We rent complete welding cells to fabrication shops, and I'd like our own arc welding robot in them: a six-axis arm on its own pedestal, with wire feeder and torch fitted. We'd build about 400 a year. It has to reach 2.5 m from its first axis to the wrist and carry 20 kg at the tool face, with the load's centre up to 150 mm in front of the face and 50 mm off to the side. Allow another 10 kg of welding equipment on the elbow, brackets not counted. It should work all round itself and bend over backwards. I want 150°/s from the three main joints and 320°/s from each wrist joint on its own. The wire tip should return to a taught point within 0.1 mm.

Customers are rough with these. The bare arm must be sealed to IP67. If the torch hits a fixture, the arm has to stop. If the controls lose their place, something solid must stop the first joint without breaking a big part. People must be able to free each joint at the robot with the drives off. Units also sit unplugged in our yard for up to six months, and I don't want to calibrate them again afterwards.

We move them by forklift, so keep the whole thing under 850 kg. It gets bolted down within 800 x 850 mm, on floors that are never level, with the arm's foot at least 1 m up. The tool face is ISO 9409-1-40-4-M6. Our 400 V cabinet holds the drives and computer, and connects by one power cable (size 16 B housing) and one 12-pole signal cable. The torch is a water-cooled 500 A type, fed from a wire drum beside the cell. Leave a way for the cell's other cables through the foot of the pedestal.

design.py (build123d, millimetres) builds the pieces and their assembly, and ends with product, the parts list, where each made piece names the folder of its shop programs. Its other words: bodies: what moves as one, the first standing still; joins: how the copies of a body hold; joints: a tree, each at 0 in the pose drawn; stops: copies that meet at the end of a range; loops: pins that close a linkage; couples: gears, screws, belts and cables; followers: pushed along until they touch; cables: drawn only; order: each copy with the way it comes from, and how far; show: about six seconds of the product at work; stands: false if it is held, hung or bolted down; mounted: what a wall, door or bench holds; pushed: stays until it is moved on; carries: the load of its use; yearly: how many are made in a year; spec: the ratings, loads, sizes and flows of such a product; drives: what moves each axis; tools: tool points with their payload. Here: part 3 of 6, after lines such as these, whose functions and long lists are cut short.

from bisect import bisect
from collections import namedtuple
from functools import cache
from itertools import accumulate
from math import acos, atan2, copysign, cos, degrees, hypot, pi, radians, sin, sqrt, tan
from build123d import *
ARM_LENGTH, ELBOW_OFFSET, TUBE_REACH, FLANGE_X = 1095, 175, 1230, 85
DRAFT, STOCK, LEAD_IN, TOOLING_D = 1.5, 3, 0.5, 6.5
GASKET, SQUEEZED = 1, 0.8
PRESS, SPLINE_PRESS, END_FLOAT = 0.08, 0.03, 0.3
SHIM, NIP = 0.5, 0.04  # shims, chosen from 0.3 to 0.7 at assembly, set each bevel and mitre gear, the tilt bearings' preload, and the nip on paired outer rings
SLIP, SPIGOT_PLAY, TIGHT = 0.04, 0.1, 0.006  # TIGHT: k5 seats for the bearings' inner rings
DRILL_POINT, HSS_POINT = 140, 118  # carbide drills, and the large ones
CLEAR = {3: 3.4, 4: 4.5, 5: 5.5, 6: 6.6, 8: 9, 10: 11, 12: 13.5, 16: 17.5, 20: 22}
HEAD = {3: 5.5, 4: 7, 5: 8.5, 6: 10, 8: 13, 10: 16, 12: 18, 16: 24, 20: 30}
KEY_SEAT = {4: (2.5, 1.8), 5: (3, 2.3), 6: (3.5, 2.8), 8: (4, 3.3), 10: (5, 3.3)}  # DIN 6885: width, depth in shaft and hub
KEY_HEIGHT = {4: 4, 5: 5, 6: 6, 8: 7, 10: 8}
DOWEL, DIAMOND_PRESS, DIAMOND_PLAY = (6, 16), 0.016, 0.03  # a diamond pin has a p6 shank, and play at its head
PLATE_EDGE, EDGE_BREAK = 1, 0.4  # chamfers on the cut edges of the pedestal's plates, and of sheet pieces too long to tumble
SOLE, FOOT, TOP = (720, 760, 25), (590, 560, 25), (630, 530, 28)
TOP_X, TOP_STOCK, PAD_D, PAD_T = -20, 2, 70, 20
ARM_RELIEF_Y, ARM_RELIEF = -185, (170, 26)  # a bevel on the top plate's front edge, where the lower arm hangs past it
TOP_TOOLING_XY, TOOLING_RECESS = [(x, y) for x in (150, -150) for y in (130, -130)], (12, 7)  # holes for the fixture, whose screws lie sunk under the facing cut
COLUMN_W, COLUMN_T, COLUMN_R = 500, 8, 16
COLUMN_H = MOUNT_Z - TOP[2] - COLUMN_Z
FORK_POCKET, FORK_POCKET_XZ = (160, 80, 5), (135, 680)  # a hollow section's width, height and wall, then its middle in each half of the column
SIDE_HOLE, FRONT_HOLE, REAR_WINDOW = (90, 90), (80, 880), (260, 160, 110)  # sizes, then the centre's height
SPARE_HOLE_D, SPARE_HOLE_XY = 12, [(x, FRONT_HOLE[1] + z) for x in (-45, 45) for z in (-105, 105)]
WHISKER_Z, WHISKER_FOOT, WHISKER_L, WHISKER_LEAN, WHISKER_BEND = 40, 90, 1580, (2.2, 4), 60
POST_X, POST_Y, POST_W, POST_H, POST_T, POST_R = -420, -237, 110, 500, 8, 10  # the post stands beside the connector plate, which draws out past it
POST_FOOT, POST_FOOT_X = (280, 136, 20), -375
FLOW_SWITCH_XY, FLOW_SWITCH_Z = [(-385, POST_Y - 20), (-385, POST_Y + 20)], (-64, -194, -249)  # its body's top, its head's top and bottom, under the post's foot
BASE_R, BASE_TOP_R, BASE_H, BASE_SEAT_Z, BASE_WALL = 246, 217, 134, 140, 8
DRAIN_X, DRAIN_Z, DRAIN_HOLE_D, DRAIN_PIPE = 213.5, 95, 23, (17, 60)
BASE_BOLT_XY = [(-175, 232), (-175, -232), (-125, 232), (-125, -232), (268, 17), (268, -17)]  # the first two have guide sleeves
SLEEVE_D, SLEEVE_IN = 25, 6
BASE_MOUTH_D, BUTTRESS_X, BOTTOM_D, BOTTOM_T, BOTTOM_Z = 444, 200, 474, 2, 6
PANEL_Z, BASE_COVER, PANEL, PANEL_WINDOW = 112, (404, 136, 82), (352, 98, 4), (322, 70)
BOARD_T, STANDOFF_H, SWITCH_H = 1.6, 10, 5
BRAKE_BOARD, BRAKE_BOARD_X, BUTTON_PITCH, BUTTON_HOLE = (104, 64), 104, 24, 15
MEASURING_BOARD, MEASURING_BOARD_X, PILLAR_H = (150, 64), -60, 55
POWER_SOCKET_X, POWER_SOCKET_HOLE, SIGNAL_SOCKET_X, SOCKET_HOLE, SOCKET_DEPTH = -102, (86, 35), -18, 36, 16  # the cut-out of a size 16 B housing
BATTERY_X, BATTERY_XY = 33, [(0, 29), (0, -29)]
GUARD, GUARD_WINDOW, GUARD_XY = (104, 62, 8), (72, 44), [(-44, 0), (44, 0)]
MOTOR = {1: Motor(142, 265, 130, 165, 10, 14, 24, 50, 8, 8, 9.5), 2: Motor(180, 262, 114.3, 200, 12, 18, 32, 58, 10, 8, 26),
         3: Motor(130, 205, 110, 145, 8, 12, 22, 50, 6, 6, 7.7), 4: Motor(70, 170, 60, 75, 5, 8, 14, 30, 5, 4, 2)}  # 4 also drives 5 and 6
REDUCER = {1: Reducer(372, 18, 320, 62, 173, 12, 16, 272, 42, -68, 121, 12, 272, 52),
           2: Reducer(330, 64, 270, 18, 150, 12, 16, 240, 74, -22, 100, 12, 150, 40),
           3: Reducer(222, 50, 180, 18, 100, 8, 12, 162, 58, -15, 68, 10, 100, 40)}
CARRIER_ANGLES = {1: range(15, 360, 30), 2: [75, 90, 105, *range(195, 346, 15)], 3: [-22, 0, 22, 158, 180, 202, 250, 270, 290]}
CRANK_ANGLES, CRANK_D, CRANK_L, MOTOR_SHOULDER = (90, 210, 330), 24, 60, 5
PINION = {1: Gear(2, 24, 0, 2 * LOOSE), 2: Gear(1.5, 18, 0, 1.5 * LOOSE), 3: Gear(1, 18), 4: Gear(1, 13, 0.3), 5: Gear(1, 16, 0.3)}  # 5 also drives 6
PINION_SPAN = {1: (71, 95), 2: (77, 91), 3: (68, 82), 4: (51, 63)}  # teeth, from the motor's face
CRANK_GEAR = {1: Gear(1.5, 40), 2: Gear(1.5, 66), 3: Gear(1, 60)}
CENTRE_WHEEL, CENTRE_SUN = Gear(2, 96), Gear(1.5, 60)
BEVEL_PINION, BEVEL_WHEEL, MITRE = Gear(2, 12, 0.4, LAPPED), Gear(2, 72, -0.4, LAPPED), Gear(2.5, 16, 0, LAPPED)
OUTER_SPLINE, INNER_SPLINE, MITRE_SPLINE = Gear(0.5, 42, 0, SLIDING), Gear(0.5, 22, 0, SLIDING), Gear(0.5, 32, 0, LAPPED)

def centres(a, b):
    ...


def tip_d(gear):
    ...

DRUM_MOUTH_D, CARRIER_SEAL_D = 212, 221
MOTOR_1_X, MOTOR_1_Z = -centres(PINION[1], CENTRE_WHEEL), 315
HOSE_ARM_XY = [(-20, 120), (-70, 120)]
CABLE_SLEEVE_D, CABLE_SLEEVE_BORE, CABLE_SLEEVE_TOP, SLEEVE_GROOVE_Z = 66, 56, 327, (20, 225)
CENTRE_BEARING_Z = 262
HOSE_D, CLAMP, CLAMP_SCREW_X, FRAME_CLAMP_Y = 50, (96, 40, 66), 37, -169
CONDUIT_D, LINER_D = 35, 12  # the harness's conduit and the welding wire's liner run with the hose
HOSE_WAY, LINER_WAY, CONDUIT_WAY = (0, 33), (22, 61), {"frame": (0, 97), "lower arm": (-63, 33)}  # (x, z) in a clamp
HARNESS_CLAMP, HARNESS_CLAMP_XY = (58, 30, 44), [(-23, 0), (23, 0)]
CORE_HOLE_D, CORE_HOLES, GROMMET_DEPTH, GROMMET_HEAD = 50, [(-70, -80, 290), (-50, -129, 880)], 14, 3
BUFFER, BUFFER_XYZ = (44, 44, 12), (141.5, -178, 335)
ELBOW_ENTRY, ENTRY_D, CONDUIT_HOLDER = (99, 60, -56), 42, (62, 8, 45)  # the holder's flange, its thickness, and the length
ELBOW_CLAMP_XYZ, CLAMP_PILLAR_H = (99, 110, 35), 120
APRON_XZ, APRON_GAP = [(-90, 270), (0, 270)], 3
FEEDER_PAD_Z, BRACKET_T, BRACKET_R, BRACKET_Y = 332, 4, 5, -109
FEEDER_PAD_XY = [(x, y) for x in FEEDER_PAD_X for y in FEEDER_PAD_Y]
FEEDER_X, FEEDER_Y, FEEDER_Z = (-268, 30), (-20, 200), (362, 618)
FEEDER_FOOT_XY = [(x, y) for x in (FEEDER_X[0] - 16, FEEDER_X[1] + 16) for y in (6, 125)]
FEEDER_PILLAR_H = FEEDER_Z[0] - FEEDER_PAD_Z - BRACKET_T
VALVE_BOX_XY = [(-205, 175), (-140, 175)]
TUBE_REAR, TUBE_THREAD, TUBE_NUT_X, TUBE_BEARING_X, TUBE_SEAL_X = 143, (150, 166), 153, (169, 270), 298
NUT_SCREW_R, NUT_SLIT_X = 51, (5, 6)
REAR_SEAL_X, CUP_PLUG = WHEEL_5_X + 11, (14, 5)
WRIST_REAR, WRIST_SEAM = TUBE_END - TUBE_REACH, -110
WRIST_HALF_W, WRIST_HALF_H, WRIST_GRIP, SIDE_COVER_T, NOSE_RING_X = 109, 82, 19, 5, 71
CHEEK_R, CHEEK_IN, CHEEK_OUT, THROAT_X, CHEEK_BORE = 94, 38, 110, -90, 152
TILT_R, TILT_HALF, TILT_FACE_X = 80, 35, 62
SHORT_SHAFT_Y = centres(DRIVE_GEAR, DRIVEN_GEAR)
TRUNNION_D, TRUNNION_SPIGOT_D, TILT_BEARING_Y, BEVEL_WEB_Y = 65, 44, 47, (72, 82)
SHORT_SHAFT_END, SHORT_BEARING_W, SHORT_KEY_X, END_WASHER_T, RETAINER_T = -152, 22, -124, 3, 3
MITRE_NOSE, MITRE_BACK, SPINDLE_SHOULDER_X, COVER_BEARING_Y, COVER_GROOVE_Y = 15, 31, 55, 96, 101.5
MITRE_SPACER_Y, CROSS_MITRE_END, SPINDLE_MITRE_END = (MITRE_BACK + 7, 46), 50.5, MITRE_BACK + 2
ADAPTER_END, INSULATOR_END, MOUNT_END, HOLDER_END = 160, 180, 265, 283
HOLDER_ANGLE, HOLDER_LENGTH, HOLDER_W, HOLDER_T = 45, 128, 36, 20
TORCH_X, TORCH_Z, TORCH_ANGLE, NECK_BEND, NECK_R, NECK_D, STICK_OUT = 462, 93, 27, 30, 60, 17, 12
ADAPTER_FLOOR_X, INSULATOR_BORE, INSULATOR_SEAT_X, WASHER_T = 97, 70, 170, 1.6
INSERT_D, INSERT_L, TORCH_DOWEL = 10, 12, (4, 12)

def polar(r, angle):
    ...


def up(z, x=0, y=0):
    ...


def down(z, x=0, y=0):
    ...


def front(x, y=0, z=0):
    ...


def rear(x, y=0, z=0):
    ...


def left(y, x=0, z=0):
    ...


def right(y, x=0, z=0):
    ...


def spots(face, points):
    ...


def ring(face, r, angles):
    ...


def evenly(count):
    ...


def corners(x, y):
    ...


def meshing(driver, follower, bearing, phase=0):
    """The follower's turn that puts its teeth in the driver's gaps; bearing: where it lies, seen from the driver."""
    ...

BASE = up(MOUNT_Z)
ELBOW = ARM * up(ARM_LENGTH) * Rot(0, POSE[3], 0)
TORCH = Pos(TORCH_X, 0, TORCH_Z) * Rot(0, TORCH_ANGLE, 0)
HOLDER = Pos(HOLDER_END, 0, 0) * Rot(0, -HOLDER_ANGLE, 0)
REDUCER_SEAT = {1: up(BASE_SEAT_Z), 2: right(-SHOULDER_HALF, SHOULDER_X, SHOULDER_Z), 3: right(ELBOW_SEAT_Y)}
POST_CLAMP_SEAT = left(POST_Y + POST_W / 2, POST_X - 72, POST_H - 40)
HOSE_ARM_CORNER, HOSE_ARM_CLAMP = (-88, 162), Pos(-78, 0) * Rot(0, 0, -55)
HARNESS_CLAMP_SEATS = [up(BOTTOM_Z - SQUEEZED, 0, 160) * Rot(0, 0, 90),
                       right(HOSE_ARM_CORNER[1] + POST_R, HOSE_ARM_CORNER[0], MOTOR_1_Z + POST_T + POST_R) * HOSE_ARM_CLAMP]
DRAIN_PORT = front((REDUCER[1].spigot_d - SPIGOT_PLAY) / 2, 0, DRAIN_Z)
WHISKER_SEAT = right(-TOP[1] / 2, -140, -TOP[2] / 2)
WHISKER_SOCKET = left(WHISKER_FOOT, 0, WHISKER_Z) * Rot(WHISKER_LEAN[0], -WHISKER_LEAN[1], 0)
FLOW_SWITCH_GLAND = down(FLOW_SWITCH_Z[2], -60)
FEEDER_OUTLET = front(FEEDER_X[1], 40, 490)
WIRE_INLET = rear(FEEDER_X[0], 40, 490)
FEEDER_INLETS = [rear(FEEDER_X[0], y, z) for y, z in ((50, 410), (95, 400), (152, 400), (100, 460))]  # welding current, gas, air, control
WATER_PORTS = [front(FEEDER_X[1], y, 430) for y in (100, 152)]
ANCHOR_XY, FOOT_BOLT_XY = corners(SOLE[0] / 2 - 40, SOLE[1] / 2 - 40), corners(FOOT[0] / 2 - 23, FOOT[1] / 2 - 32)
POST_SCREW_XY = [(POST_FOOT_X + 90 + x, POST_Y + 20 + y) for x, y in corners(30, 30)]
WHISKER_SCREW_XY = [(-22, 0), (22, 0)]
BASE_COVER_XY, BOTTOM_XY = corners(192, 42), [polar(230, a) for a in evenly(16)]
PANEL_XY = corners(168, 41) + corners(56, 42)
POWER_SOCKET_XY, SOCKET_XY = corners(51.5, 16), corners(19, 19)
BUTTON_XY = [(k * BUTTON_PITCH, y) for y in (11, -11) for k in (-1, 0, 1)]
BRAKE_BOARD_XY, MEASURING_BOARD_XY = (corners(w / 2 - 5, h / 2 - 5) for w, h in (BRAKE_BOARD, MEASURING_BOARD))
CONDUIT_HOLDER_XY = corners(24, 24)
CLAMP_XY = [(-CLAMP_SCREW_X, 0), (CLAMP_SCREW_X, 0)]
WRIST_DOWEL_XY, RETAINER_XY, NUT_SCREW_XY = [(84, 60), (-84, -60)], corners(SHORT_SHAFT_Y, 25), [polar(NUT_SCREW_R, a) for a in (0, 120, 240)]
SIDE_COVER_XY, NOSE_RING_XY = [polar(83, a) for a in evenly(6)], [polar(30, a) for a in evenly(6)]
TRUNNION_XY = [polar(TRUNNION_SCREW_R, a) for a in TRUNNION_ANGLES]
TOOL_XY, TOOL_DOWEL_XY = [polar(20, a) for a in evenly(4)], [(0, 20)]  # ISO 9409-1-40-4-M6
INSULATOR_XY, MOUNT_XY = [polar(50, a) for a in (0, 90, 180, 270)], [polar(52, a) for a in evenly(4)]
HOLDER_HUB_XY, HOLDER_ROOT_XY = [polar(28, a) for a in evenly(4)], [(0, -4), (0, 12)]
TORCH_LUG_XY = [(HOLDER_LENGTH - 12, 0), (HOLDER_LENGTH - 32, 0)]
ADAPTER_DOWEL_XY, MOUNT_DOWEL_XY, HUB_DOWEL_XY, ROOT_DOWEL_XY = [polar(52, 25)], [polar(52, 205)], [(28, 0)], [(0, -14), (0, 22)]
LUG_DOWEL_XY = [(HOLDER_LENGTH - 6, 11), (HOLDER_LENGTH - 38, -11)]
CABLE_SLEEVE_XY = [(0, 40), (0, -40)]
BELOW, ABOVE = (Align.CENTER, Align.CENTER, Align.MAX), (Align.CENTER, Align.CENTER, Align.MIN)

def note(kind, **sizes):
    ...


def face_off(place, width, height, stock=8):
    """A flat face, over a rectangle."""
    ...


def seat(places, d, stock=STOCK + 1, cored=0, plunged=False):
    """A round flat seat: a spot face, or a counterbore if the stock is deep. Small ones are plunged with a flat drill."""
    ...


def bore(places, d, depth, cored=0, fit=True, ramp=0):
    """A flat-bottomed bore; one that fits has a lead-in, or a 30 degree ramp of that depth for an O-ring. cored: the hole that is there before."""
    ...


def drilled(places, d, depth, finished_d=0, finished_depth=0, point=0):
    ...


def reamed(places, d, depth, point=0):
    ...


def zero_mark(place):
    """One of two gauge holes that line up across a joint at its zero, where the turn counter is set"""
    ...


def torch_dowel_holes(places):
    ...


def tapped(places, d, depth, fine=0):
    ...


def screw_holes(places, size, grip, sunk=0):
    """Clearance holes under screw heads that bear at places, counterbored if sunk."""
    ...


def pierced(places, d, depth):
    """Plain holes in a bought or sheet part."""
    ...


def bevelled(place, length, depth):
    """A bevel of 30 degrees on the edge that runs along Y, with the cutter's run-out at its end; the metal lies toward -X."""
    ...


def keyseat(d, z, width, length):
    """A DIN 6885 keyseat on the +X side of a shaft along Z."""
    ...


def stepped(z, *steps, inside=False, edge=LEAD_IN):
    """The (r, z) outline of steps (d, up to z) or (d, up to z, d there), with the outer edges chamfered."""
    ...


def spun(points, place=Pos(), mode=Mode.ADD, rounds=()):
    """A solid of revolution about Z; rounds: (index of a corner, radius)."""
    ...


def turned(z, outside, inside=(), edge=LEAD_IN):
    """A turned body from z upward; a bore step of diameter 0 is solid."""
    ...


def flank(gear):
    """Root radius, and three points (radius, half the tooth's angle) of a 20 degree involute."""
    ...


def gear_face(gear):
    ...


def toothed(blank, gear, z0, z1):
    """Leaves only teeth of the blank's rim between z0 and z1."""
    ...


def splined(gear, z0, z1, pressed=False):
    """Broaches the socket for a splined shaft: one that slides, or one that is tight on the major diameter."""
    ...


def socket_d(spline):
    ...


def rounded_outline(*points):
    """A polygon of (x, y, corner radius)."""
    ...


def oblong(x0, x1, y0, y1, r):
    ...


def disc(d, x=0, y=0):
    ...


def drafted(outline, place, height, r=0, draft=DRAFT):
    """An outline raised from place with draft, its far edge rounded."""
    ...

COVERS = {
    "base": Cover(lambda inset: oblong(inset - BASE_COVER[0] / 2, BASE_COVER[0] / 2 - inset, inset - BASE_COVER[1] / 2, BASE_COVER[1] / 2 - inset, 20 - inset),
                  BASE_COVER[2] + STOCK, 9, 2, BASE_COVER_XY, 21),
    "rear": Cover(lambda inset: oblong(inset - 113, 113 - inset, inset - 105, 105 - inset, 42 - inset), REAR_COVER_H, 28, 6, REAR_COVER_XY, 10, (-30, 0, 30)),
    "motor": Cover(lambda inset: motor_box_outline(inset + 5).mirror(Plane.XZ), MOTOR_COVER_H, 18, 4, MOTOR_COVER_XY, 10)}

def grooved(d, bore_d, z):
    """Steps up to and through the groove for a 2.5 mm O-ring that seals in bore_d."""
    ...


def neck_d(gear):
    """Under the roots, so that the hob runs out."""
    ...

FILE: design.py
def trunnion_journal():
    """Spigot, the cone that opens the seal's lip, and the seat of seal and bearing."""
    return [(TRUNNION_SPIGOT_D - SLIP, TILT_HALF), (TRUNNION_D - 4, TILT_HALF + 6, TRUNNION_D + TIGHT), (TRUNNION_D + TIGHT, TILT_BEARING_Y + 10 + SHIM)]


def make_driven_trunnion():
    shoulder = TILT_BEARING_Y + 10
    with BuildPart() as trunnion:
        turned(MITRE_BACK, [*trunnion_journal(), (71, shoulder + 4), (64, BEVEL_WEB_Y[0]), (25 - SLIP, BEVEL_WEB_Y[0] + 6)], [(32, 62), (0, BEVEL_WEB_Y[0] + 6)])
        screw_holes(spots(down(TILT_HALF), TRUNNION_XY), 5, BEVEL_WEB_Y[0] - TILT_HALF)
    return trunnion.part


def make_hollow_trunnion():
    shoulder = TILT_BEARING_Y + 10
    with BuildPart() as trunnion:
        turned(MITRE_BACK, [*trunnion_journal(), (71, shoulder + 5)], [(37, MITRE_SPACER_Y[0]), (33, MITRE_SPACER_Y[1]), (37, shoulder + 5)])
        screw_holes(spots(up(shoulder - 1), TRUNNION_XY), 5, shoulder - 1 - TILT_HALF, 6)
    return trunnion.part


def mitre_stub(end):
    """Steps of the spline and its neck, inside a mitre gear that ends there."""
    return [(tip_d(MITRE_SPLINE), end - 6), (neck_d(MITRE_SPLINE), end + 0.5)]


def make_cross_shaft():
    web, start, stub = BEVEL_WEB_Y[0], MITRE_NOSE + 0.5, mitre_stub(CROSS_MITRE_END)
    with BuildPart() as shaft:  # its end screw clamps mitre gear, bearings and spacer to its shoulder, which holds it both ways
        turned(start, [*stub, (25 - SLIP, MITRE_SPACER_Y[1] + 7 + SHIM), (30, web - 8), (64, web), (25 - SLIP, COVER_BEARING_Y), (20 + TIGHT, COVER_BEARING_Y + 12)])
        toothed(shaft, MITRE_SPLINE, start, stub[0][1])
        tapped(spots(up(web), TRUNNION_XY), 5, 10)
        tapped([down(start)], 5, 11)
    return shaft.part


def make_tool_flange():
    face, start, stub = up(FLANGE_X), MITRE_NOSE + 0.5, mitre_stub(SPINDLE_MITRE_END)
    with BuildPart() as flange:  # face to ISO 9409-1-40-4-M6: spigot 50 h8, recess 25 H7, dowel 6 H7
        turned(start, [*stub, (25 + TIGHT, SPINDLE_SHOULDER_X), (30, FLANGE_X - 12), (50 - SLIP / 2, FLANGE_X)], [(0, FLANGE_X - 6), (25, FLANGE_X)])
        toothed(flange, MITRE_SPLINE, start, stub[0][1])
        tapped(spots(face, TOOL_XY), 6, 14)
        reamed(spots(face, TOOL_DOWEL_XY), 6, 8)
        tapped([down(start)], 5, 11)
        zero_mark(front(25, 0, FLANGE_X - 8))
    return flange.part


def make_nose_ring():
    with BuildPart() as nose_ring:
        turned(SPINDLE_SHOULDER_X + SHIM - NIP, [(47 - SLIP, TILT_FACE_X), (68, NOSE_RING_X)], [(40, NOSE_RING_X - 7), (42, NOSE_RING_X)])
        screw_holes(spots(up(NOSE_RING_X), NOSE_RING_XY), 4, NOSE_RING_X - TILT_FACE_X)
        zero_mark(front(34, 0, (TILT_FACE_X + NOSE_RING_X) / 2))
    return nose_ring.part


def make_tilting_housing():
    face = Plane((TILT_FACE_X, 0, 0), (0, 0, 1), (1, 0, 0)).location
    with BuildPart() as housing:
        turned(-TILT_HALF, [(2 * TILT_R, TILT_HALF)], [(TRUNNION_SPIGOT_D, TILT_HALF)], 1)
        tapped(spots(up(TILT_HALF), TRUNNION_XY) + spots(down(-TILT_HALF), TRUNNION_XY), 5, 16)
        face_off(face, 2 * TILT_HALF + 2, 104, TILT_R - TILT_FACE_X + 1)
        bore([face], 47, TILT_FACE_X - MITRE_BACK)
        bore([face * up(MITRE_BACK - TILT_FACE_X)], TRUNNION_SPIGOT_D - 0.2, MITRE_BACK - 4, fit=False)
        tapped(spots(face, NOSE_RING_XY), 4, 9)
        zero_mark(right(-TILT_R, 0, TILT_HALF - 10))
    return housing.part


def make_side_cover():
    spigot, rim = CHEEK_BORE - 2 * SLIP, CHEEK_OUT + SIDE_COVER_T
    with BuildPart() as cover:
        turned(COVER_BEARING_Y, [*grooved(spigot, CHEEK_BORE, COVER_GROOVE_Y), (spigot, CHEEK_OUT), (180, rim), (150, rim + 2), (104, rim + 4), (24, rim + 5)],
               [(42, COVER_BEARING_Y + 13), (0, rim + 5)])  # the cross shaft's bearing floats here
        screw_holes(spots(up(rim), SIDE_COVER_XY), 4, SIDE_COVER_T)
    return cover.part

def make_torch_adapter():
    with BuildPart() as adapter:  # its rear mates with ISO 9409-1-40-4-M6
        turned(FLANGE_X - 4, [(68, 120), (68, 142, 124), (124, ADAPTER_END), (INSULATOR_BORE - SLIP, ADAPTER_END + 3)], [(50, FLANGE_X), (20, ADAPTER_FLOOR_X), (54, ADAPTER_END + 3)])
        screw_holes(spots(down(FLANGE_X), TOOL_XY), 6, ADAPTER_FLOOR_X - FLANGE_X)
        reamed([down(FLANGE_X, *xy) for xy in TOOL_DOWEL_XY], 6, 13)
        tapped(spots(up(ADAPTER_END), INSULATOR_XY), 6, 15)
        torch_dowel_holes(spots(up(ADAPTER_END), ADAPTER_DOWEL_XY))
    return adapter.part


def make_insulating_disc():
    with BuildPart() as insulator:
        turned(ADAPTER_END, [(136, INSULATOR_END)], [(INSULATOR_BORE, ADAPTER_END + 4), (48, INSULATOR_END - 4), (INSULATOR_BORE, INSULATOR_END)], 1)
        seat(spots(up(INSULATOR_SEAT_X), INSULATOR_XY), 19, INSULATOR_END - INSULATOR_SEAT_X)
        screw_holes(spots(up(INSULATOR_SEAT_X), INSULATOR_XY), 6, INSULATOR_SEAT_X - ADAPTER_END)
        drilled(spots(up(INSULATOR_END), MOUNT_XY), INSERT_D - 0.7, INSERT_L + 2)
        torch_dowel_holes([down(ADAPTER_END, *xy) for xy in ADAPTER_DOWEL_XY] + spots(up(INSULATOR_END), MOUNT_DOWEL_XY))
    return insulator.part


def make_holder_hub():
    with BuildPart() as hub:
        turned(MOUNT_END, [(80, HOLDER_END)], [(40, MOUNT_END + 3), (0, HOLDER_END)])
        screw_holes(spots(up(HOLDER_END - 6), HOLDER_HUB_XY), 5, 12, 6)
        screw_holes([down(HOLDER_END - 8, *xy) for xy in HOLDER_ROOT_XY], 6, 8, 7)
        torch_dowel_holes([down(MOUNT_END, *xy) for xy in HUB_DOWEL_XY] + spots(up(HOLDER_END), ROOT_DOWEL_XY))
    return hub.part


def holder_arm_outline():
    (x, z), (u, v) = polar(HOLDER_LENGTH, HOLDER_ANGLE), polar(HOLDER_W / 2, HOLDER_ANGLE + 90)
    return rounded_outline((0, -24, 0), (17, -16, 10), (x - u, z - v, 8), (x + u, z + v, 8), (0, 30, 0))


def make_holder_arm():
    with BuildPart() as arm:
        extrude(holder_arm_outline(), HOLDER_T / 2, both=True)
        tapped(spots(up(HOLDER_T / 2) * Rot(0, 0, HOLDER_ANGLE), TORCH_LUG_XY), 6, HOLDER_T + 2)
        tapped([rear(0, z, y) for y, z in HOLDER_ROOT_XY], 6, 14)
        torch_dowel_holes([rear(0, z, y) for y, z in ROOT_DOWEL_XY] + spots(Rot(0, 0, HOLDER_ANGLE) * down(-HOLDER_T / 2), LUG_DOWEL_XY))
    return arm.part


# ================================================================ plate and sheet pieces
def centred(width, height, r, x=0, y=0):
    return oblong(x - width / 2, x + width / 2, y - height / 2, y + height / 2, r)


def blank(outline, *openings):
    with BuildSketch() as flat:
        add(outline)
        add(openings, mode=Mode.SUBTRACT)
    return flat.face()


def discs(d, points):
    return [disc(d, *xy) for xy in points]


def dressed_plate(flat, z0, z1, size=PLATE_EDGE, covered=False):
    """A plate, chamfered on both faces round its outline, and round its openings unless they are covered."""
    plate = Solid.extrude(up(z0) * flat, (0, 0, z1 - z0))
    add(plate.chamfer(size, None, [edge for face in plate.faces().filter_by(Plane.XY) for edge in (face.outer_wire() if covered else face).edges()]))
    note("chamfer", places=[up(z1), down(z0)], outline=flat.outer_wire(), openings=[] if covered else flat.inner_wires(), size=size)


def cut_edges(solid, t):
    """The edges in which the cut outline meets the faces of a folded sheet."""
    faces = {}
    for face in solid.faces():
        for edge in face.edges():
            faces.setdefault(edge, []).append(face.normal_at(edge @ 0.5))
    return [edge for edge, (a, *b) in faces.items() if b and abs(a.dot(b[0])) < 0.01 and abs(edge.length - t) > 0.01 and not edge.is_closed]


def sole_blank():
    return blank(centred(*SOLE[:2], 30), centred(400, 400, 40), *discs(26, corners(SOLE[0] / 2 - 120, SOLE[1] / 2 - 45)))


def make_sole_plate():
    with BuildPart() as plate:
        dressed_plate(sole_blank(), 0, SOLE[2])
        tapped(spots(up(SOLE[2]), FOOT_BOLT_XY + ANCHOR_XY), 16, SOLE[2] + 4)
    return plate.part


def foot_blank():
    return blank(centred(*FOOT[:2], 20), centred(400, 400, 40))


def make_foot_plate():
    with BuildPart() as plate:
        dressed_plate(foot_blank(), 0, FOOT[2])
        screw_holes(spots(up(FOOT[2]), FOOT_BOLT_XY), 16, FOOT[2])
    return plate.part


def top_blank():
    return blank(centred(*TOP[:2], 20, TOP_X), disc(320))


def make_top_plate():
    with BuildPart() as plate:
        dressed_plate(top_blank(), -TOP[2], 0)
        drilled(spots(up(TOP_STOCK), TOP_TOOLING_XY), *TOOLING_RECESS, point=HSS_POINT)
        drilled(spots(up(TOP_STOCK), TOP_TOOLING_XY), TOOLING_D, TOP[2] + TOP_STOCK + 1)
        reamed(spots(up(0), BASE_BOLT_XY[:2]), SLEEVE_D, SLEEVE_IN - 0.5)
        tapped(spots(up(-SLEEVE_IN), BASE_BOLT_XY[:2]) + spots(up(0), BASE_BOLT_XY[2:]), 16, TOP[2] + 4)
        bevelled(up(0, TOP_X + TOP[0] / 2, ARM_RELIEF_Y), *ARM_RELIEF)
        tapped(spots(up(0), POST_SCREW_XY), 10, TOP[2] + 3)
        tapped(spots(WHISKER_SEAT, WHISKER_SCREW_XY), 6, 12)
        tapped([right(-TOP[1] / 2, TOP_X + TOP[0] / 2 - 35, -TOP[2] / 2)], 10, 20)
    return plate.part


def fork_opening():
    w, h, t = FORK_POCKET
    return centred(w - 2 * t, h - 2 * t, 6)


def column_half(*openings):
    """A channel, open toward -X, with half a cable hole and a fork opening in each leg."""
    half = COLUMN_W / 2
    with BuildPart() as channel:
        extrude(blank(centred(COLUMN_W, COLUMN_W, COLUMN_R + COLUMN_T), centred(COLUMN_W - 2 * COLUMN_T, COLUMN_W - 2 * COLUMN_T, COLUMN_R)), COLUMN_H, dir=(0, 0, 1))
        split(bisect_by=Plane.YZ)
        pierced([left(half, 0, SIDE_HOLE[1])], SIDE_HOLE[0], COLUMN_W)
        extrude([front(half) * opening for opening in openings], COLUMN_T, both=True, mode=Mode.SUBTRACT)
        extrude(left(0, *FORK_POCKET_XZ) * fork_opening(), COLUMN_W, both=True, mode=Mode.SUBTRACT)
        cut = channel.edges().filter_by_position(Axis.Z, 1, COLUMN_H - 1)
        chamfer([edge for edge in cut if round(edge.length) not in (COLUMN_T, COLUMN_H)], EDGE_BREAK)
    return channel.part


def make_column_front():
    return column_half(disc(FRONT_HOLE[0], 0, FRONT_HOLE[1]), *discs(SPARE_HOLE_D, SPARE_HOLE_XY))


def make_column_rear():
    return column_half(centred(*REAR_WINDOW[:2], 20, 0, REAR_WINDOW[2]))


def flange(edge, length, outline, t, r):
    """A 90 degree flange. edge: on the inner face where the bend starts, X along the bend, Y outward, Z the way it folds; outline: the flat beyond the bend."""
    add(edge * Solid.revolve(Face(Wire.make_polygon([(0, 0, 0), (length, 0, 0), (length, 0, -t), (0, 0, -t)])), 90, Axis((0, 0, r), (1, 0, 0))))
    add(edge * Solid.extrude(right(r, 0, r) * outline, (0, t, 0)))


def folded(place, web, flanges, t, r):
    """A web between z = 0 and t of place; flanges: (x, y, heading, length, outline, way), folded up (way 1) or down (-1) to the left of that line."""
    add(place * Solid.extrude(web, (0, 0, t)))
    for x, y, heading, length, outline, way in flanges:
        edge = place * Pos(x, y) * Rot(0, 0, heading)
        if way > 0:
            flange(edge * up(t), length, outline, t, r)
        else:
            flange(edge * Pos(length, 0) * Rot(0, 180, 0), length, Pos(length, 0) * outline.mirror(Plane.YZ), t, r)
    note("fold", place=place, web=web, flanges=flanges, t=t, r=r)


def make_hose_post():
    half, low, length = POST_W / 2 - POST_R - POST_T, -TOP[2], POST_H + TOP[2]
    side = rounded_outline((0, 0, 0), (length, 0, 0), (length, 60, 6), (0, 60, 0))
    clamp_side = rounded_outline((0, 0, 0), (length, 0, 0), (length, 60, 0), (114, 60, 20), (70, 104, 10), (0, 104, 6))
    web = blank(oblong(-half, half, low, POST_H, 0), *discs(9, [(0, 200), (0, 330), (0, 460)]))
    with BuildPart() as post:  # a channel over its whole height, welded all round to its foot
        folded(front(POST_X - POST_T, POST_Y), web, [(-half, low, 90, length, side, -1), (half, POST_H, -90, length, clamp_side, -1)], POST_T, POST_R)
        chamfer(cut_edges(post.part, POST_T), EDGE_BREAK)
        tapped(spots(POST_CLAMP_SEAT, CLAMP_XY), 8, POST_T + 3)
    return post.part


def post_foot_blank():
    return centred(*POST_FOOT[:2], 10, POST_FOOT_X, POST_Y)


def make_post_foot():
    with BuildPart() as foot:  # a pull of 1 kN at the hose clamp stresses it to 65 MPa
        extrude(post_foot_blank(), POST_FOOT[2], dir=(0, 0, 1))
        screw_holes(spots(up(POST_FOOT[2]), POST_SCREW_XY), 10, POST_FOOT[2])
        screw_holes(spots(up(POST_FOOT[2]), FLOW_SWITCH_XY), 6, POST_FOOT[2])
    return foot.part


def make_hose_arm():
    foot = blank(rounded_outline((-88, 96, 8), (-2, 96, 8), (-2, 162, 0), (-88, 162, 0)), *discs(CLEAR[8], HOSE_ARM_XY))
    blade = blank(rounded_outline((0, 0, 0), (86, 0, 0), (86, 80, 10), (40, 80, 20), (-213, -20, 10), (-213, -75, 10), (-24, -45, 10), (-24, 0, 10)), disc(12, -195, -45))
    with BuildPart() as arm:
        folded(up(MOTOR_1_Z), foot, [(*HOSE_ARM_CORNER, 0, 86, blade, 1)], POST_T, POST_R)
        screw_holes(spots(HARNESS_CLAMP_SEATS[1] * down(-POST_T), HARNESS_CLAMP_XY), 5, POST_T)
    return arm.part


def make_feeder_bracket():
    edge_y = BRACKET_Y + BRACKET_T + BRACKET_R
    deck = blank(rounded_outline((-118, edge_y, 0), (62, edge_y, 0), (62, 195, 12), (-300, 195, 12), (-300, -8, 12), (-118, -40, 20)),
                 *discs(CLEAR[8], FEEDER_PAD_XY), *discs(CLEAR[6], VALVE_BOX_XY + FEEDER_FOOT_XY))
    apron = blank(rounded_outline((0, 0, 0), (180, 0, 0), (180, 145, 10), (0, 50, 10)), *discs(CLEAR[8], [(62 - x, FEEDER_PAD_Z - BRACKET_R - z) for x, z in APRON_XZ]))
    with BuildPart() as bracket:
        folded(up(FEEDER_PAD_Z), deck, [(62, edge_y, 180, 180, apron, -1)], BRACKET_T, BRACKET_R)
        chamfer(cut_edges(bracket.part, BRACKET_T), EDGE_BREAK)
    return bracket.part


def retainer_blank():
    return blank(centred(168, 66, 14), disc(44), disc(30, SHORT_SHAFT_Y), disc(30, -SHORT_SHAFT_Y), *discs(CLEAR[4], RETAINER_XY))


def sheet(flat, t):
    with BuildPart() as piece:
        extrude(flat, t, dir=(0, 0, 1))
    return piece.part


def make_bearing_retainer():
    return sheet(retainer_blank(), RETAINER_T)


def shifted(points, x):
    return [(u + x, v) for u, v in points]


def connector_plate_blank():
    return blank(centred(*PANEL[:2], 6), *discs(CLEAR[5], PANEL_XY), centred(*POWER_SOCKET_HOLE, 2, POWER_SOCKET_X), disc(SOCKET_HOLE, SIGNAL_SOCKET_X),
                 *discs(BUTTON_HOLE, shifted(BUTTON_XY, BRAKE_BOARD_X)))


def make_connector_plate():
    face = up(PANEL[2])
    with BuildPart() as plate:
        dressed_plate(connector_plate_blank(), 0, PANEL[2], EDGE_BREAK, covered=True)
        tapped(spots(face, shifted(POWER_SOCKET_XY, POWER_SOCKET_X) + shifted(SOCKET_XY, SIGNAL_SOCKET_X) + shifted(GUARD_XY, BRAKE_BOARD_X)), 4, PANEL[2] + 2)
        tapped(spots(face, shifted(BRAKE_BOARD_XY, BRAKE_BOARD_X) + shifted(MEASURING_BOARD_XY, MEASURING_BOARD_X) + shifted(BATTERY_XY, BATTERY_X)), 3, PANEL[2] + 2)
    return plate.part


def guard_blank():
    return blank(centred(*GUARD[:2], 8), centred(*GUARD_WINDOW, 8))


def make_button_guard():
    with BuildPart() as guard:  # it stands proud of the brake buttons
        extrude(guard_blank(), GUARD[2], dir=(0, 0, 1))
        screw_holes(spots(up(GUARD[2]), GUARD_XY), 4, GUARD[2])
    return guard.part


def bottom_blank():
    return blank(disc(BOTTOM_D), *discs(CLEAR[5], BOTTOM_XY + [tuple(place.position)[:2] for place in spots(down(0) * HARNESS_CLAMP_SEATS[0], HARNESS_CLAMP_XY)]))


def make_bottom_plate():
    return sheet(bottom_blank(), BOTTOM_T)


def gasket_blank(name):
    if name == "bottom":
        return blank(bottom_blank(), disc(BASE_MOUTH_D))
    if name == "panel":
        return blank(centred(*PANEL[:2], 6), centred(*PANEL_WINDOW, 7), *discs(CLEAR[5], PANEL_XY))
    cover = COVERS[name]
    return blank(cover.outline(0), blank(cover.outline(9), *discs(24, cover.screws)), *discs(CLEAR[5], cover.screws))


def make_panel_gasket():
    return sheet(gasket_blank("panel"), GASKET)


def make_bottom_gasket():
    return sheet(gasket_blank("bottom"), GASKET)


def make_base_gasket():
    return sheet(gasket_blank("base"), GASKET)


def make_rear_gasket():
    return sheet(gasket_blank("rear"), GASKET)


def make_motor_gasket():
    return sheet(gasket_blank("motor"), GASKET)


def make_brake_board():
    return sheet(blank(centred(*BRAKE_BOARD, 0), *discs(3.2, BRAKE_BOARD_XY)), BOARD_T)


def make_measuring_board():
    return sheet(blank(centred(*MEASURING_BOARD, 0), *discs(3.2, MEASURING_BOARD_XY)), BOARD_T)


# ================================================================ bought parts
def rod(d, z0, z1, mode=Mode.ADD, place=Pos()):
    with Locations(place * up(z0)):
        Cylinder(d / 2, z1 - z0, align=ABOVE, mode=mode)


def hexagon(across, z0, z1, mode=Mode.ADD):
    extrude(up(z0) * Face(Wire.make_polygon([polar(across / sqrt(3), a) for a in range(0, 360, 60)])), z1 - z0, mode=mode)


def lid(place, width, height):
    """A thin cover on a bought unit, with a screw head in each corner."""
    extrude(place * centred(width, height, 4), 1.5, both=True)
    for screw in spots(place, corners(width / 2 - 6, height / 2 - 6)):
        rod(6, 1, 3.5, place=screw)


def shank(d, length):
    spun([(0, 0), (d / 2, 0), (d / 2, LEAD_IN - length), (d / 2 - LEAD_IN, -length), (0, -length)])


@cache
def annulus(hole, d, width):
    with BuildPart() as body:
        rod(d, 0, width)
        rod(hole, 0, width, Mode.SUBTRACT)
    return body.part


@cache
def cap_screw(d, length):
    with BuildPart() as screw:
        shank(d, length)
        spun([(0, 0), (HEAD[d] / 2, 0), (HEAD[d] / 2, 0.9 * d), (HEAD[d] / 2 - 0.1 * d, d), (0, d)])
        hexagon({3: 2.5, 4: 3, 5: 4, 6: 5, 8: 6, 10: 8, 12: 10, 16: 14}[d], 0.45 * d, d, Mode.SUBTRACT)
    return screw.part


@cache
def button_screw(d, length):
    with BuildPart() as screw:
        shank(d, length)
        spun([(0, 0), (0.95 * d, 0), (0.95 * d, 0.1 * d), (0.75 * d, 0.35 * d), (0.42 * d, 0.55 * d), (0, 0.55 * d)])
        hexagon(0.62 * d, 0.22 * d, d, Mode.SUBTRACT)
    return screw.part


@cache
def set_screw(d, length):
    with BuildPart() as screw:
        shank(d, length)
        hexagon(d / 2, -d / 3, 0, Mode.SUBTRACT)
    return screw.part


def cup_plug():
    d, height = CUP_PLUG
    with BuildPart() as plug:
        turned(0, [(d + PRESS, height)], [(d - 2, height - 1), (0, height)], 0.3)
    return plug.part


@cache
def dowel(d, length):
    with BuildPart() as pin:
        turned(0, [(d, length)])
    return pin.part


@cache
def diamond_pin(d, length):
    """It sets the angle of a joint that a round pin or a spigot centres. Its head bears on two lands, a sixth of d wide, and gives 0.09 mm each way along X"""
    with BuildPart() as pin:
        turned(0, [(d + DIAMOND_PRESS, length / 2 - LEAD_IN), (d - DIAMOND_PLAY, length)])
        head = Face(Wire.make_polygon([(side * x, side * y) for side in (1, -1) for x, y in ((d / 12, -d / 2), (d / 3, 0), (d / 12, d / 2))]))
        extrude(up(length / 2 - LEAD_IN) * blank(disc(2 * d), head), length, dir=(0, 0, 1), mode=Mode.SUBTRACT)
    return pin.part


@cache
def parallel_key(d, width, length):
    """As it sits in a shaft of diameter d along Z."""
    with BuildPart() as key:
        with BuildSketch(Plane((d / 2 - KEY_SEAT[width][0], 0, 0), (0, 0, 1), (1, 0, 0))):
            SlotOverall(length, width)
        extrude(amount=KEY_HEIGHT[width])
    return key.part


@cache
def o_ring(hole, cord):
    with BuildPart() as seal:
        Torus((hole + cord) / 2, cord / 2)
    return seal.part


@cache
def lip_seal(shaft, d, width):
    r0, r1 = shaft / 2, d / 2
    t = min(2, (r1 - r0) / 3)
    with BuildPart() as seal:
        spun([(r1, 0), (r1, width), (r0 + t / 2, width), (r0, 0.3 * width), (r0, 0.15 * width), (r0 + t, 0.15 * width), (r0 + 1.25 * t, width - t), (r1 - t, width - t), (r1 - t, 0)])
    return seal.part


BEARING = {"6004": (20, 42, 12), "6005": (25, 47, 12), "6804": (20, 32, 7), "6805": (25, 37, 7), "6803": (17, 26, 5), "61907": (35, 55, 10), "61816": (80, 100, 10), "71813": (65, 85, 10),
           "7202 DB": (15, 35, SHORT_BEARING_W), "7005 DB": (25, 47, 24), "32918": (90, 125, 23), "32919": (95, 130, 23)}


def race_d(name):
    hole, d, _ = BEARING[name]
    return hole + (0.32 if len(name) == 4 else 0.44) * (d - hole)


def inner_ring(name):
    return annulus(BEARING[name][0], race_d(name), BEARING[name][2])


def outer_ring(name):
    return annulus(race_d(name) + SLIP, *BEARING[name][1:])


def motor_stations(motor):
    """Where the magnets, the brake and the resolver begin, and where the end cap sits."""
    return motor.flange + 12, round(0.6 * motor.length), round(0.82 * motor.length), round(0.8 * motor.length)


def motor_outline(motor):
    across = motor.circle - HEAD[motor.screw] - 2
    with BuildSketch() as outline:
        Rectangle(motor.side, motor.side)
        Rectangle(across, across, rotation=45, mode=Mode.INTERSECT)
        fillet(outline.vertices(), 5)
    return outline.face()


def motor_seal_d(size):
    return round(MOTOR[size].spigot) + 2


def o_ring_groove(hole, face=Pos()):
    spun([(hole / 2 - 0.4, 0), (hole / 2 + 2.4, 0), (hole / 2 + 2.4, 1.6), (hole / 2 - 0.4, 1.6)], face, Mode.SUBTRACT)


@cache
def motor_stator(size):
    motor = MOTOR[size]
    magnets, brake, _, cap = motor_stations(motor)
    with BuildPart() as stator:
        extrude(centred(motor.side, motor.side, 0), motor.flange)
        rod(motor.circle + 2.4 * motor.screw, 0, motor.flange, Mode.INTERSECT)
        extrude(motor_outline(motor), cap)
        extrude([Rot(0, 0, a) * up(magnets) * centred(3, 0.03 * motor.side, 0, motor.side / 2, k * 0.11 * motor.side) for a in range(0, 360, 90) for k in (-1, 1)],
                cap - magnets - 10, mode=Mode.SUBTRACT)
        spun([(0, -3.5), *stepped(-3.5, (motor.spigot - SLIP, 1)), (0, 1)])
        o_ring_groove(motor_seal_d(size))
        pierced(ring(up(motor.flange), motor.circle / 2, evenly(4)), CLEAR[motor.screw], motor.flange)
        rod(motor.shaft + 6 + SLIP, -4, cap, Mode.SUBTRACT)
        rod(0.5 * motor.side + 2, magnets - 1, brake - 12, Mode.SUBTRACT)
        rod(0.8 * motor.side, brake, cap - 5, Mode.SUBTRACT)
        if size == 2:
            lid(rear(-motor.side / 2, 0, cap / 2), 60, 130)
    return stator.part


@cache
def motor_rotor(size):
    motor = MOTOR[size]
    magnets, brake, resolver, _ = motor_stations(motor)
    with BuildPart() as rotor:
        turned(-motor.reach, [(motor.shaft - SLIP / 2, -MOTOR_SHOULDER), (motor.shaft + 6, magnets), (0.5 * motor.side, brake - 13), (motor.shaft + 6, brake + 5),
                              (0.6 * motor.side, brake + 9), (motor.shaft + 6, resolver), (motor.shaft + 10, resolver + 14)])
        add(up(-motor.reach / 2) * parallel_key(motor.shaft, motor.key, motor.reach - 14))
        rod(motor.end_screw, -motor.reach, 2.5 * motor.end_screw - motor.reach, Mode.SUBTRACT)
    return rotor.part


@cache
def motor_brake(size):
    motor = MOTOR[size]
    _, brake, _, cap = motor_stations(motor)
    with BuildPart() as body:
        add(up(brake) * annulus(motor.shaft + 8, 0.8 * motor.side, cap - 5 - brake))
        rod(0.6 * motor.side + 2, brake + 4.8, brake + 9.2, Mode.SUBTRACT)
    return body.part


@cache
def motor_resolver(size):
    motor = MOTOR[size]
    _, _, resolver, cap = motor_stations(motor)
    with BuildPart() as body:
        add(up(cap) * annulus(motor.shaft + 11, motor.shaft + 26, resolver + 14 - cap))
    return body.part


@cache
def motor_cap(size):
    motor = MOTOR[size]
    cap = motor_stations(motor)[3]
    with BuildPart() as body:
        extrude(up(cap) * motor_outline(motor), motor.length - cap)
        chamfer(body.edges().group_by(Axis.Z)[-1] + body.edges().group_by(Axis.Z)[0], 1.5)
        rod(0.8 * motor.side, cap, motor.length - 4, Mode.SUBTRACT)
        for gland in motor_glands(size):
            rod(16, -2, 14, place=gland)
    return body.part


def motor_glands(size):
    """The keyed power and resolver plugs."""
    motor = MOTOR[size]
    return [up(motor.length, 0, y) if size == 4 else front(motor.side / 2, y, motor.length - 22) for y in (12, -12)]


def reducer_case(axis):
    unit = REDUCER[axis]
    with BuildPart() as case:
        turned(-unit.spigot_t, [(unit.spigot_d - SPIGOT_PLAY, 0), (unit.flange_d, unit.flange_t), (2 * unit.case_r - HEAD[unit.case_screw] - 8, unit.output_z - 7)],
               [(143, unit.rear_z - 0.5)] * (axis == 3) + [(unit.carrier_d, unit.output_z - 7)])
        o_ring_groove(unit.spigot_d + 2)
        holes = ring(up(unit.flange_t), unit.case_r, evenly(unit.case_count))
        pierced(holes, CLEAR[unit.case_screw], unit.flange_t)
        if axis > 1:
            pierced(holes, HEAD[unit.case_screw] + 2, unit.flange_t - case_grip(axis))
        else:
            pierced([up(-BASE_SEAT_Z) * DRAIN_PORT], 12, 26)
    return case.part


def case_grip(axis):
    unit = REDUCER[axis]
    return unit.flange_t - (unit.case_screw + 1) * (axis > 1)


def crank_places(axis):
    """At the faces of the three spur gears, Z toward the cycloid discs."""
    sun = CENTRE_SUN if axis == 1 else PINION[axis]
    places = [Pos(*polar(centres(sun, CRANK_GEAR[axis]), a)) * Rot(0, 0, meshing(sun, CRANK_GEAR[axis], a)) for a in CRANK_ANGLES]
    return [place * (down(REDUCER[1].output_z - 16) if axis == 1 else up(REDUCER[axis].rear_z - 2)) for place in places]


def reducer_carrier(axis):
    unit = REDUCER[axis]
    holes = ring(up(unit.output_z), unit.screw_r, CARRIER_ANGLES[axis])
    with BuildPart() as carrier:
        turned(unit.rear_z, [(unit.carrier_d - SLIP, unit.output_z - 6), (unit.carrier_d - SPIGOT_PLAY, unit.output_z)],
               [(CABLE_SLEEVE_D, 10), (80 + SLIP, unit.output_z - 18), (216, unit.output_z)] if axis == 1 else
               [(30, unit.rear_z + 20), (0, unit.output_z - 5), (unit.pilot_d, unit.output_z)])
        for place in crank_places(axis):
            rod(CRANK_D + SLIP, 0, CRANK_L, Mode.SUBTRACT, place)
        if axis == 1:
            pierced(holes, CLEAR[unit.screw], unit.output_z - unit.rear_z)
            pierced(spots(down(unit.rear_z), CABLE_SLEEVE_XY), 5, 12)
            o_ring_groove(CARRIER_SEAL_D, down(unit.output_z))
        else:
            pierced(holes, unit.screw, 2 * unit.screw)
    return carrier.part


@cache
def reducer_crank(axis):
    with BuildPart() as crank:
        extrude(gear_face(CRANK_GEAR[axis]), 11, dir=(0, 0, -1))
        rod(CRANK_D, 0, CRANK_L - 0.1)
    return crank.part


def reducer_centre_gear():
    top, sun_z = CENTRE_BEARING_Z - BASE_SEAT_Z, REDUCER[1].output_z - 17
    with BuildPart() as gear:
        turned(10, [(80, sun_z), (85, top), (80, top + 10)])
        extrude(up(sun_z) * gear_face(CENTRE_SUN), 14, dir=(0, 0, 1))
        extrude(up(MOTOR_1_Z - BASE_SEAT_Z - PINION_SPAN[1][1] + 1) * gear_face(CENTRE_WHEEL), 22, dir=(0, 0, 1))
        rod(CABLE_SLEEVE_D + 3, 10, top + 10, Mode.SUBTRACT)
    return gear.part


def bevel_gear(gear, mate, width, back):
    """Apex at the origin, axis +Z; back: the (r, z) outline from the heel round to the toe."""
    cone, r = atan2(gear.teeth, mate.teeth), gear.module * gear.teeth / 2
    root, points = flank(gear._replace(teeth=gear.teeth / cos(cone)))
    toe = 1 - width * sin(cone) / r

    def heel(radius, angle):
        out, across = polar(radius, angle)
        out -= r / cos(cone)
        return Vector(r + out * cos(cone), across, r / tan(cone) - out * sin(cone))

    def outline(k):
        rise, fall = ([heel(radius, way * half) * k for radius, half in [(root - 0.3, points[0][1]), *points]] for way in (-1, 1))
        return Wire([Edge.make_line(*rise[:2]), Edge.make_three_point_arc(*rise[1:]), Edge.make_line(rise[3], fall[3]),
                     Edge.make_three_point_arc(*fall[:0:-1]), Edge.make_line(fall[1], fall[0]), Edge.make_line(fall[0], rise[0])])

    tooth, foot = Solid.make_loft([outline(0.995), outline(toe + 0.005)], True), heel(root, 0)
    spun([(foot.X * toe, foot.Z * toe), (foot.X, foot.Z), (foot.X, foot.Z + 2), *back], Rot(0, 0, 180 / gear.teeth))
    add([Rot(0, 0, 360 * k / gear.teeth) * tooth for k in range(gear.teeth)])


def bevel_wheel():
    near, far = (y - SHORT_SHAFT_Y for y in BEVEL_WEB_Y)
    with BuildPart() as wheel:
        bevel_gear(BEVEL_WHEEL, BEVEL_PINION, 16, [(62, far), (12.5, far), (12.5, near), (52, near)])
        pierced(spots(up(far), TRUNNION_XY), CLEAR[5], far - near)
    return wheel.part


def bevel_pinion():
    """Cut on its own shaft."""
    r, shoulder, end = (15 + TIGHT) / 2, -WRIST_SEAM - SHORT_BEARING_W - SHIM, -SHORT_SHAFT_END - 0.5
    with BuildPart() as body:
        bevel_gear(BEVEL_PINION, BEVEL_WHEEL, 16, [(10, 75), (10, shoulder), (r, shoulder), (r, end - LEAD_IN), (r - LEAD_IN, end), (0, end), (0, 57)])
        keyseat(15, -SHORT_KEY_X, 5, 20)
        pierced([up(end)], 5, 12)
    return body.part


def mitre_gear(journal, end):
    """A splined hub with a shoulder for the shim, and a journal that enters the bearings."""
    r, back = socket_d(MITRE_SPLINE) / 2, MITRE_BACK - SHIM
    with BuildPart() as gear:
        bevel_gear(MITRE, MITRE, 9, [(15, 26), (15, back), (journal / 2, back), (journal / 2, end - LEAD_IN), (journal / 2 - LEAD_IN, end), (r, end), (r, MITRE_NOSE), (11.5, MITRE_NOSE)])
        splined(MITRE_SPLINE, MITRE_NOSE, end)
    return gear.part


def locknut():
    """Three set screws spread its slit, which jams the thread."""
    with BuildPart() as nut:
        turned(0, [(120, 11), (120, TUBE_BEARING_X[0] - TUBE_NUT_X, 104)], [(90, TUBE_BEARING_X[0] - TUBE_NUT_X)])
        extrude([Rot(0, 0, a) * centred(8, 10, 0, 60) for a in evenly(4)], 16, mode=Mode.SUBTRACT)
        rod(110, *NUT_SLIT_X, Mode.SUBTRACT)
        pierced([down(0, *xy) for xy in NUT_SCREW_XY], 6, NUT_SLIT_X[1])
    return nut.part


def damper(d, height, stud):
    with BuildPart() as buffer:
        shank(stud, 14)
        spun([(0, 0), (d / 2, 0), (d / 2, height), (0, height)], rounds=[(2, 3)])
    return buffer.part


def oil_plug():
    with BuildPart() as plug:
        shank(12, 9)
        turned(0, [(19, 4)])
        hexagon(6, -2, 4, Mode.SUBTRACT)
    return plug.part


def breather():
    with BuildPart() as body:
        shank(12, 9)
        turned(0, [(19, 6), (14, 45), (30, 75)], edge=1)
    return body.part


def drain_pipe():
    d, length = DRAIN_PIPE
    with BuildPart() as pipe:
        turned(-10, [(12, 0), (d, length)], [(8, length - 12), (12, length)])
    return pipe.part

def arm_buffer():
    with BuildPart() as pad:
        add(drafted(centred(*BUFFER[:2], 5), Pos(), BUFFER[2], 2))
        pierced([up(BUFFER[2])], CLEAR[6], BUFFER[2])
        pierced([up(BUFFER[2])], 13, 4)
    return pad.part


def fork_pocket():
    """It stands between the legs of a column half, flush with their openings."""
    w, h, t = FORK_POCKET
    with BuildPart() as pocket:
        extrude(left(0) * blank(centred(w, h, 6 + t), fork_opening()), COLUMN_W / 2 - COLUMN_T, both=True)
    return pocket.part


def clamp_pillar():
    with BuildPart() as body:
        shank(8, 14)
        hexagon(19, 0, CLAMP_PILLAR_H)
        pierced([up(CLAMP_PILLAR_H)], 8, 16)
    return body.part


def spacer(height):
    with BuildPart() as body:
        shank(3, PANEL[2])
        hexagon(5.5, 0, height)
        rod(3, height - 8, height, Mode.SUBTRACT)
    return body.part


def feeder_insulator():
    with BuildPart() as body:
        hexagon(22, 0, FEEDER_PILLAR_H)
        pierced([down(0), up(FEEDER_PILLAR_H)], 6, 12)
    return body.part


def button_cap():
    """Snaps into the connector plate; its plunger stands just over the switch."""
    r, t, tip = BUTTON_HOLE / 2, PANEL[2], SWITCH_H + 0.4 - STANDOFF_H
    with BuildPart() as cap:
        spun([(0, tip), (3, tip), (3, t + 2), (5.5, t + 2), (6, t), (6, -2), (r - 0.3, -2), (r + 0.8, 0), (r + 0.4, 0), (r + 0.4, t), (r + 2, t), (r + 2, t + 1), (6, t + 3), (0, t + 3)])
    return cap.part


def earth_lug():
    with BuildPart() as lug:
        extrude(blank(centred(16, 10, 4, 3), disc(5.3)), 1, dir=(0, 0, 1))
        rod(5, 0, 14, place=Pos(8, 0))
    return lug.part


def grommet(hole, ways):
    """A rubber plug, drawn unsqueezed; ways: (d, x, y) of its openings."""
    with BuildPart() as plug:
        turned(-GROMMET_DEPTH, [(hole - 1, 3 - GROMMET_DEPTH, hole + 3), (hole + 3, 0), (hole + 8, GROMMET_HEAD)])
        for d, x, y in ways:
            pierced([up(GROMMET_HEAD, x, y)], d, GROMMET_DEPTH + GROMMET_HEAD)
    return plug.part


def hose_clamp(conduit=None):
    """It holds the hose and the wire's liner, and the harness's conduit if that has a way."""
    w, t, h = CLAMP
    with BuildPart() as clamp:
        extrude(centred(w, t, 6), h)
        if conduit:
            extrude(right(0) * centred(CONDUIT_D + 12, CONDUIT_D + 29, 8, *conduit), t / 2 - 6, both=True)
        for d, xz in [(HOSE_D + 2, HOSE_WAY), (LINER_D, LINER_WAY)] + [(CONDUIT_D, conduit)] * bool(conduit):
            pierced([left(t / 2, *xz)], d, t)
        pierced(spots(up(h), CLAMP_XY), CLEAR[8], h)
        pierced(spots(up(h), CLAMP_XY), 14, 6)
    return clamp.part


def harness_clamp():
    w, t, h = HARNESS_CLAMP
    with BuildPart() as clamp:
        extrude(centred(w, t, 5), h)
        pierced([left(t / 2, 0, h / 2)], CONDUIT_D + 1, t)
        pierced(spots(down(0), HARNESS_CLAMP_XY), 5, 12)
    return clamp.part


def conduit_holder():
    """Ribs in its bore lock in the conduit's corrugations, and its flange shuts in the grommet's head; the ribs are left out"""
    side, t, length = CONDUIT_HOLDER
    with BuildPart() as holder:
        extrude(centred(side, side, 7), t)
        spun([(0, t), (28, t), (24, length), (0, length)], rounds=[(2, 2)])
        spun([(0, 0), (ENTRY_D / 2 + 4.5, 0), (ENTRY_D / 2 + 4.5, GROMMET_HEAD - 0.5), (CONDUIT_D / 2, GROMMET_HEAD - 0.5), (CONDUIT_D / 2, length - 10), (CONDUIT_D / 2 + 2, length), (0, length)], mode=Mode.SUBTRACT)
        pierced(spots(up(t), CONDUIT_HOLDER_XY), CLEAR[5], t)
    return holder.part


def power_socket():
    """A bulkhead housing of size 16 B to DIN EN 175301-801, with its locking lever and a frame of contact modules."""
    w, h = POWER_SOCKET_HOLE
    with BuildPart() as socket:
        extrude(centred(113, 43, 4), 4)
        extrude(centred(93, 43, 4), 29)
        extrude(centred(w - 2, h - 1, 3), -SOCKET_DEPTH)
        extrude(up(12) * blank(centred(w, h + 1, 3), centred(64, 28, 2)), 17, mode=Mode.SUBTRACT)
        extrude(up(16) * blank(centred(95, 40, 2, 0, 14), centred(93, 40, 1, 0, 10)), 8)
        pierced(spots(up(4), POWER_SOCKET_XY), CLEAR[4], 4)
    return socket.part


def signal_socket():
    with BuildPart() as socket:
        extrude(centred(48, 48, 5), 4)
        turned(-SOCKET_DEPTH, [(SOCKET_HOLE - 1, 4), (38, 16), (42, 30)], [(0, 14), (32, 30)])
        extrude(up(14) * centred(4, 4, 0, 0, 15), 14)
        pierced(spots(up(4), SOCKET_XY), CLEAR[4], 4)
    return socket.part


def battery():
    with BuildPart() as pack:
        extrude(centred(22, 66, 4), 3)
        extrude(centred(22, 48, 8), 40)
        pierced(spots(up(3), BATTERY_XY), CLEAR[3], 3)
    return pack.part


def wire_feeder():
    (x0, x1), (y0, y1), (z0, z1) = FEEDER_X, FEEDER_Y, FEEDER_Z
    with BuildPart() as feeder:
        extrude(front(x0) * rounded_outline((y0, z0, 16), (y1, z0, 50), (y1, z1, 90), (y0, z1, 24)), x1 - x0)
        fillet(feeder.edges().group_by(Axis.X)[0] + feeder.edges().group_by(Axis.X)[-1], 14)
        extrude(right(y0) * blank(oblong(x0 + 22, x1 - 22, z0 + 22, z1 - 30, 14), oblong(x0 + 25, x1 - 25, z0 + 25, z1 - 33, 11)), 2, both=True, mode=Mode.SUBTRACT)
        extrude(front(x0) * oblong(y1 - 75, y1 - 35, z0 + 70, z1 - 60, 8), 3, mode=Mode.SUBTRACT)
        extrude([up(z0) * oblong(x0 - 28, x1 + 28, y - 14, y + 14, 8) for y in {y for x, y in FEEDER_FOOT_XY}], 6)
        pierced(spots(up(z0 + 6), FEEDER_FOOT_XY), CLEAR[6], 6)
        rod(56, -2, 30, place=FEEDER_OUTLET)
        for inlet in [WIRE_INLET, *FEEDER_INLETS, *WATER_PORTS]:
            rod(28, -2, 20, place=inlet)
        extrude(right(y0, (x0 + x1) / 2, z0 + 52) * centred(26, 40, 4), 4, both=True)
        lid(left(y1, x0 + 60, z0 + 108), 60, 100)
    return feeder.part


def valve_box():
    with BuildPart() as box:
        extrude(up(FEEDER_PAD_Z) * oblong(-232, -112, 136, 204, 6), -100)
        extrude(left(204, -172, FEEDER_PAD_Z - 50) * centred(104, 88, 6), 6)
        for screw in spots(left(210, -172, FEEDER_PAD_Z - 50), corners(44, 36)):
            rod(7, -1, 2, place=screw)
        pierced(spots(up(FEEDER_PAD_Z), VALVE_BOX_XY), 6, 12)
    return box.part


def flow_switch():
    top, bottom, _ = FLOW_SWITCH_Z
    with BuildPart() as body:
        extrude(centred(30, 64, 6), top - 4)
        extrude(up(top) * centred(120, 80, 8, -70), bottom - top)
        rod(64, 0, 10, place=right(-40, -48, bottom + 41))
        extrude([right(y, -105, top - 55) * centred(28, 84, 3) for y in (-40, 40)], 1.5, both=True, mode=Mode.SUBTRACT)  # the scale's windows
        pierced([up(0, 0, y - POST_Y) for x, y in FLOW_SWITCH_XY], 6, 14)
    return body.part


def flow_switch_head():
    _, top, bottom = FLOW_SWITCH_Z
    with BuildPart() as head:
        extrude(up(top) * centred(130, 90, 12, -70), bottom - top)
        fillet(head.edges().group_by(Axis.Z)[0], 5)
        rod(16, -2, 18, place=FLOW_SWITCH_GLAND)
    return head.part


def whisker_switch():
    with BuildPart() as switch:
        extrude(centred(64, 24, 4), 6)
        extrude(centred(28, 100, 4, 0, -38), WHISKER_Z + 16)
        rod(24, 10, WHISKER_FOOT, place=left(0, 0, WHISKER_Z))
        with Locations(WHISKER_SOCKET):
            Sphere(10 + SLIP, mode=Mode.SUBTRACT)
        pierced(spots(up(6), WHISKER_SCREW_XY), CLEAR[6], 6)
    return switch.part


def whisker_rod():
    with BuildPart() as whisker:
        Sphere(10)
        rod(10, 0, WHISKER_L)
    return whisker.part


def collision_mount():
    with BuildPart() as mount:
        turned(INSULATOR_END - 3, [(INSULATOR_BORE - SLIP, INSULATOR_END), (122, INSULATOR_END + 12), (90, 222), (82, 225), (92, 232), (84, 236), (74, 244, 56), (50, MOUNT_END - 18),
                                   (74, MOUNT_END - 10), (69, MOUNT_END - 8), (74, MOUNT_END), (40 - SLIP, MOUNT_END + 2)], edge=1)
        pierced(spots(up(INSULATOR_END + 12), MOUNT_XY), CLEAR[6], 12)
        pierced(spots(up(MOUNT_END), HOLDER_HUB_XY), 5, 12)
        torch_dowel_holes([down(INSULATOR_END, *xy) for xy in MOUNT_DOWEL_XY] + spots(up(MOUNT_END), HUB_DOWEL_XY))
    return mount.part


def torch_body():
    lug = TORCH.inverse() * HOLDER * right(HOLDER_T / 2)
    with BuildPart() as body:
        extrude(front(-125) * centred(42, 52, 10), 100)
        spun([(0, -150), (21, -150), (20, -25), (18, -8), (13, 0), (0, 0)], front(0))
        extrude([right(y, -75, z) * centred(70, 3, 0) for y in (-21, 21) for z in (-9, 0, 9)], 1, both=True, mode=Mode.SUBTRACT)
        for screw in spots(right(-21, -75), corners(42, 13)):
            rod(5, -1, 1.5, place=screw)
        extrude(lug * oblong(HOLDER_LENGTH - 44, HOLDER_LENGTH + 30, -HOLDER_W / 2, HOLDER_W / 2, 6), -8)
        pierced(spots(lug, TORCH_LUG_XY), CLEAR[6], 8)
        pierced(spots(lug, [(x, -y) for x, y in LUG_DOWEL_XY]), TORCH_DOWEL[0], 8)
    return body.part


def neck_end():
    return Pos(85, 0, -NECK_R) * Rot(0, NECK_BEND, 0) * front(32, 0, NECK_R)


def torch_neck():
    with BuildPart() as neck:
        rod(NECK_D, 0, 85, place=front(0))
        spun([(0, 0), *stepped(0, (NECK_D + 7, 14), edge=1), (0, 14)], front(0))  # its nut
        revolve(front(85) * disc(NECK_D), Axis((85, 0, -NECK_R), (0, 1, 0)), NECK_BEND)
        rod(NECK_D, -32, 0, place=neck_end())
    return neck.part


def torch_nozzle():
    with BuildPart() as nozzle:
        turned(0, [(30, 30), (27, 60), (27, 78, 22)], [(0, 40), (17, 78)])
        rod(7, 40, 76)
        rod(1.2, 76, 78 + STICK_OUT)
    return nozzle.part


# ================================================================ where the copies stand
FLIP = Rot(180, 0, 0)
CASE_AT = {1: BASE * REDUCER_SEAT[1], 2: BASE * REDUCER_SEAT[2], 3: ELBOW * REDUCER_SEAT[3]}
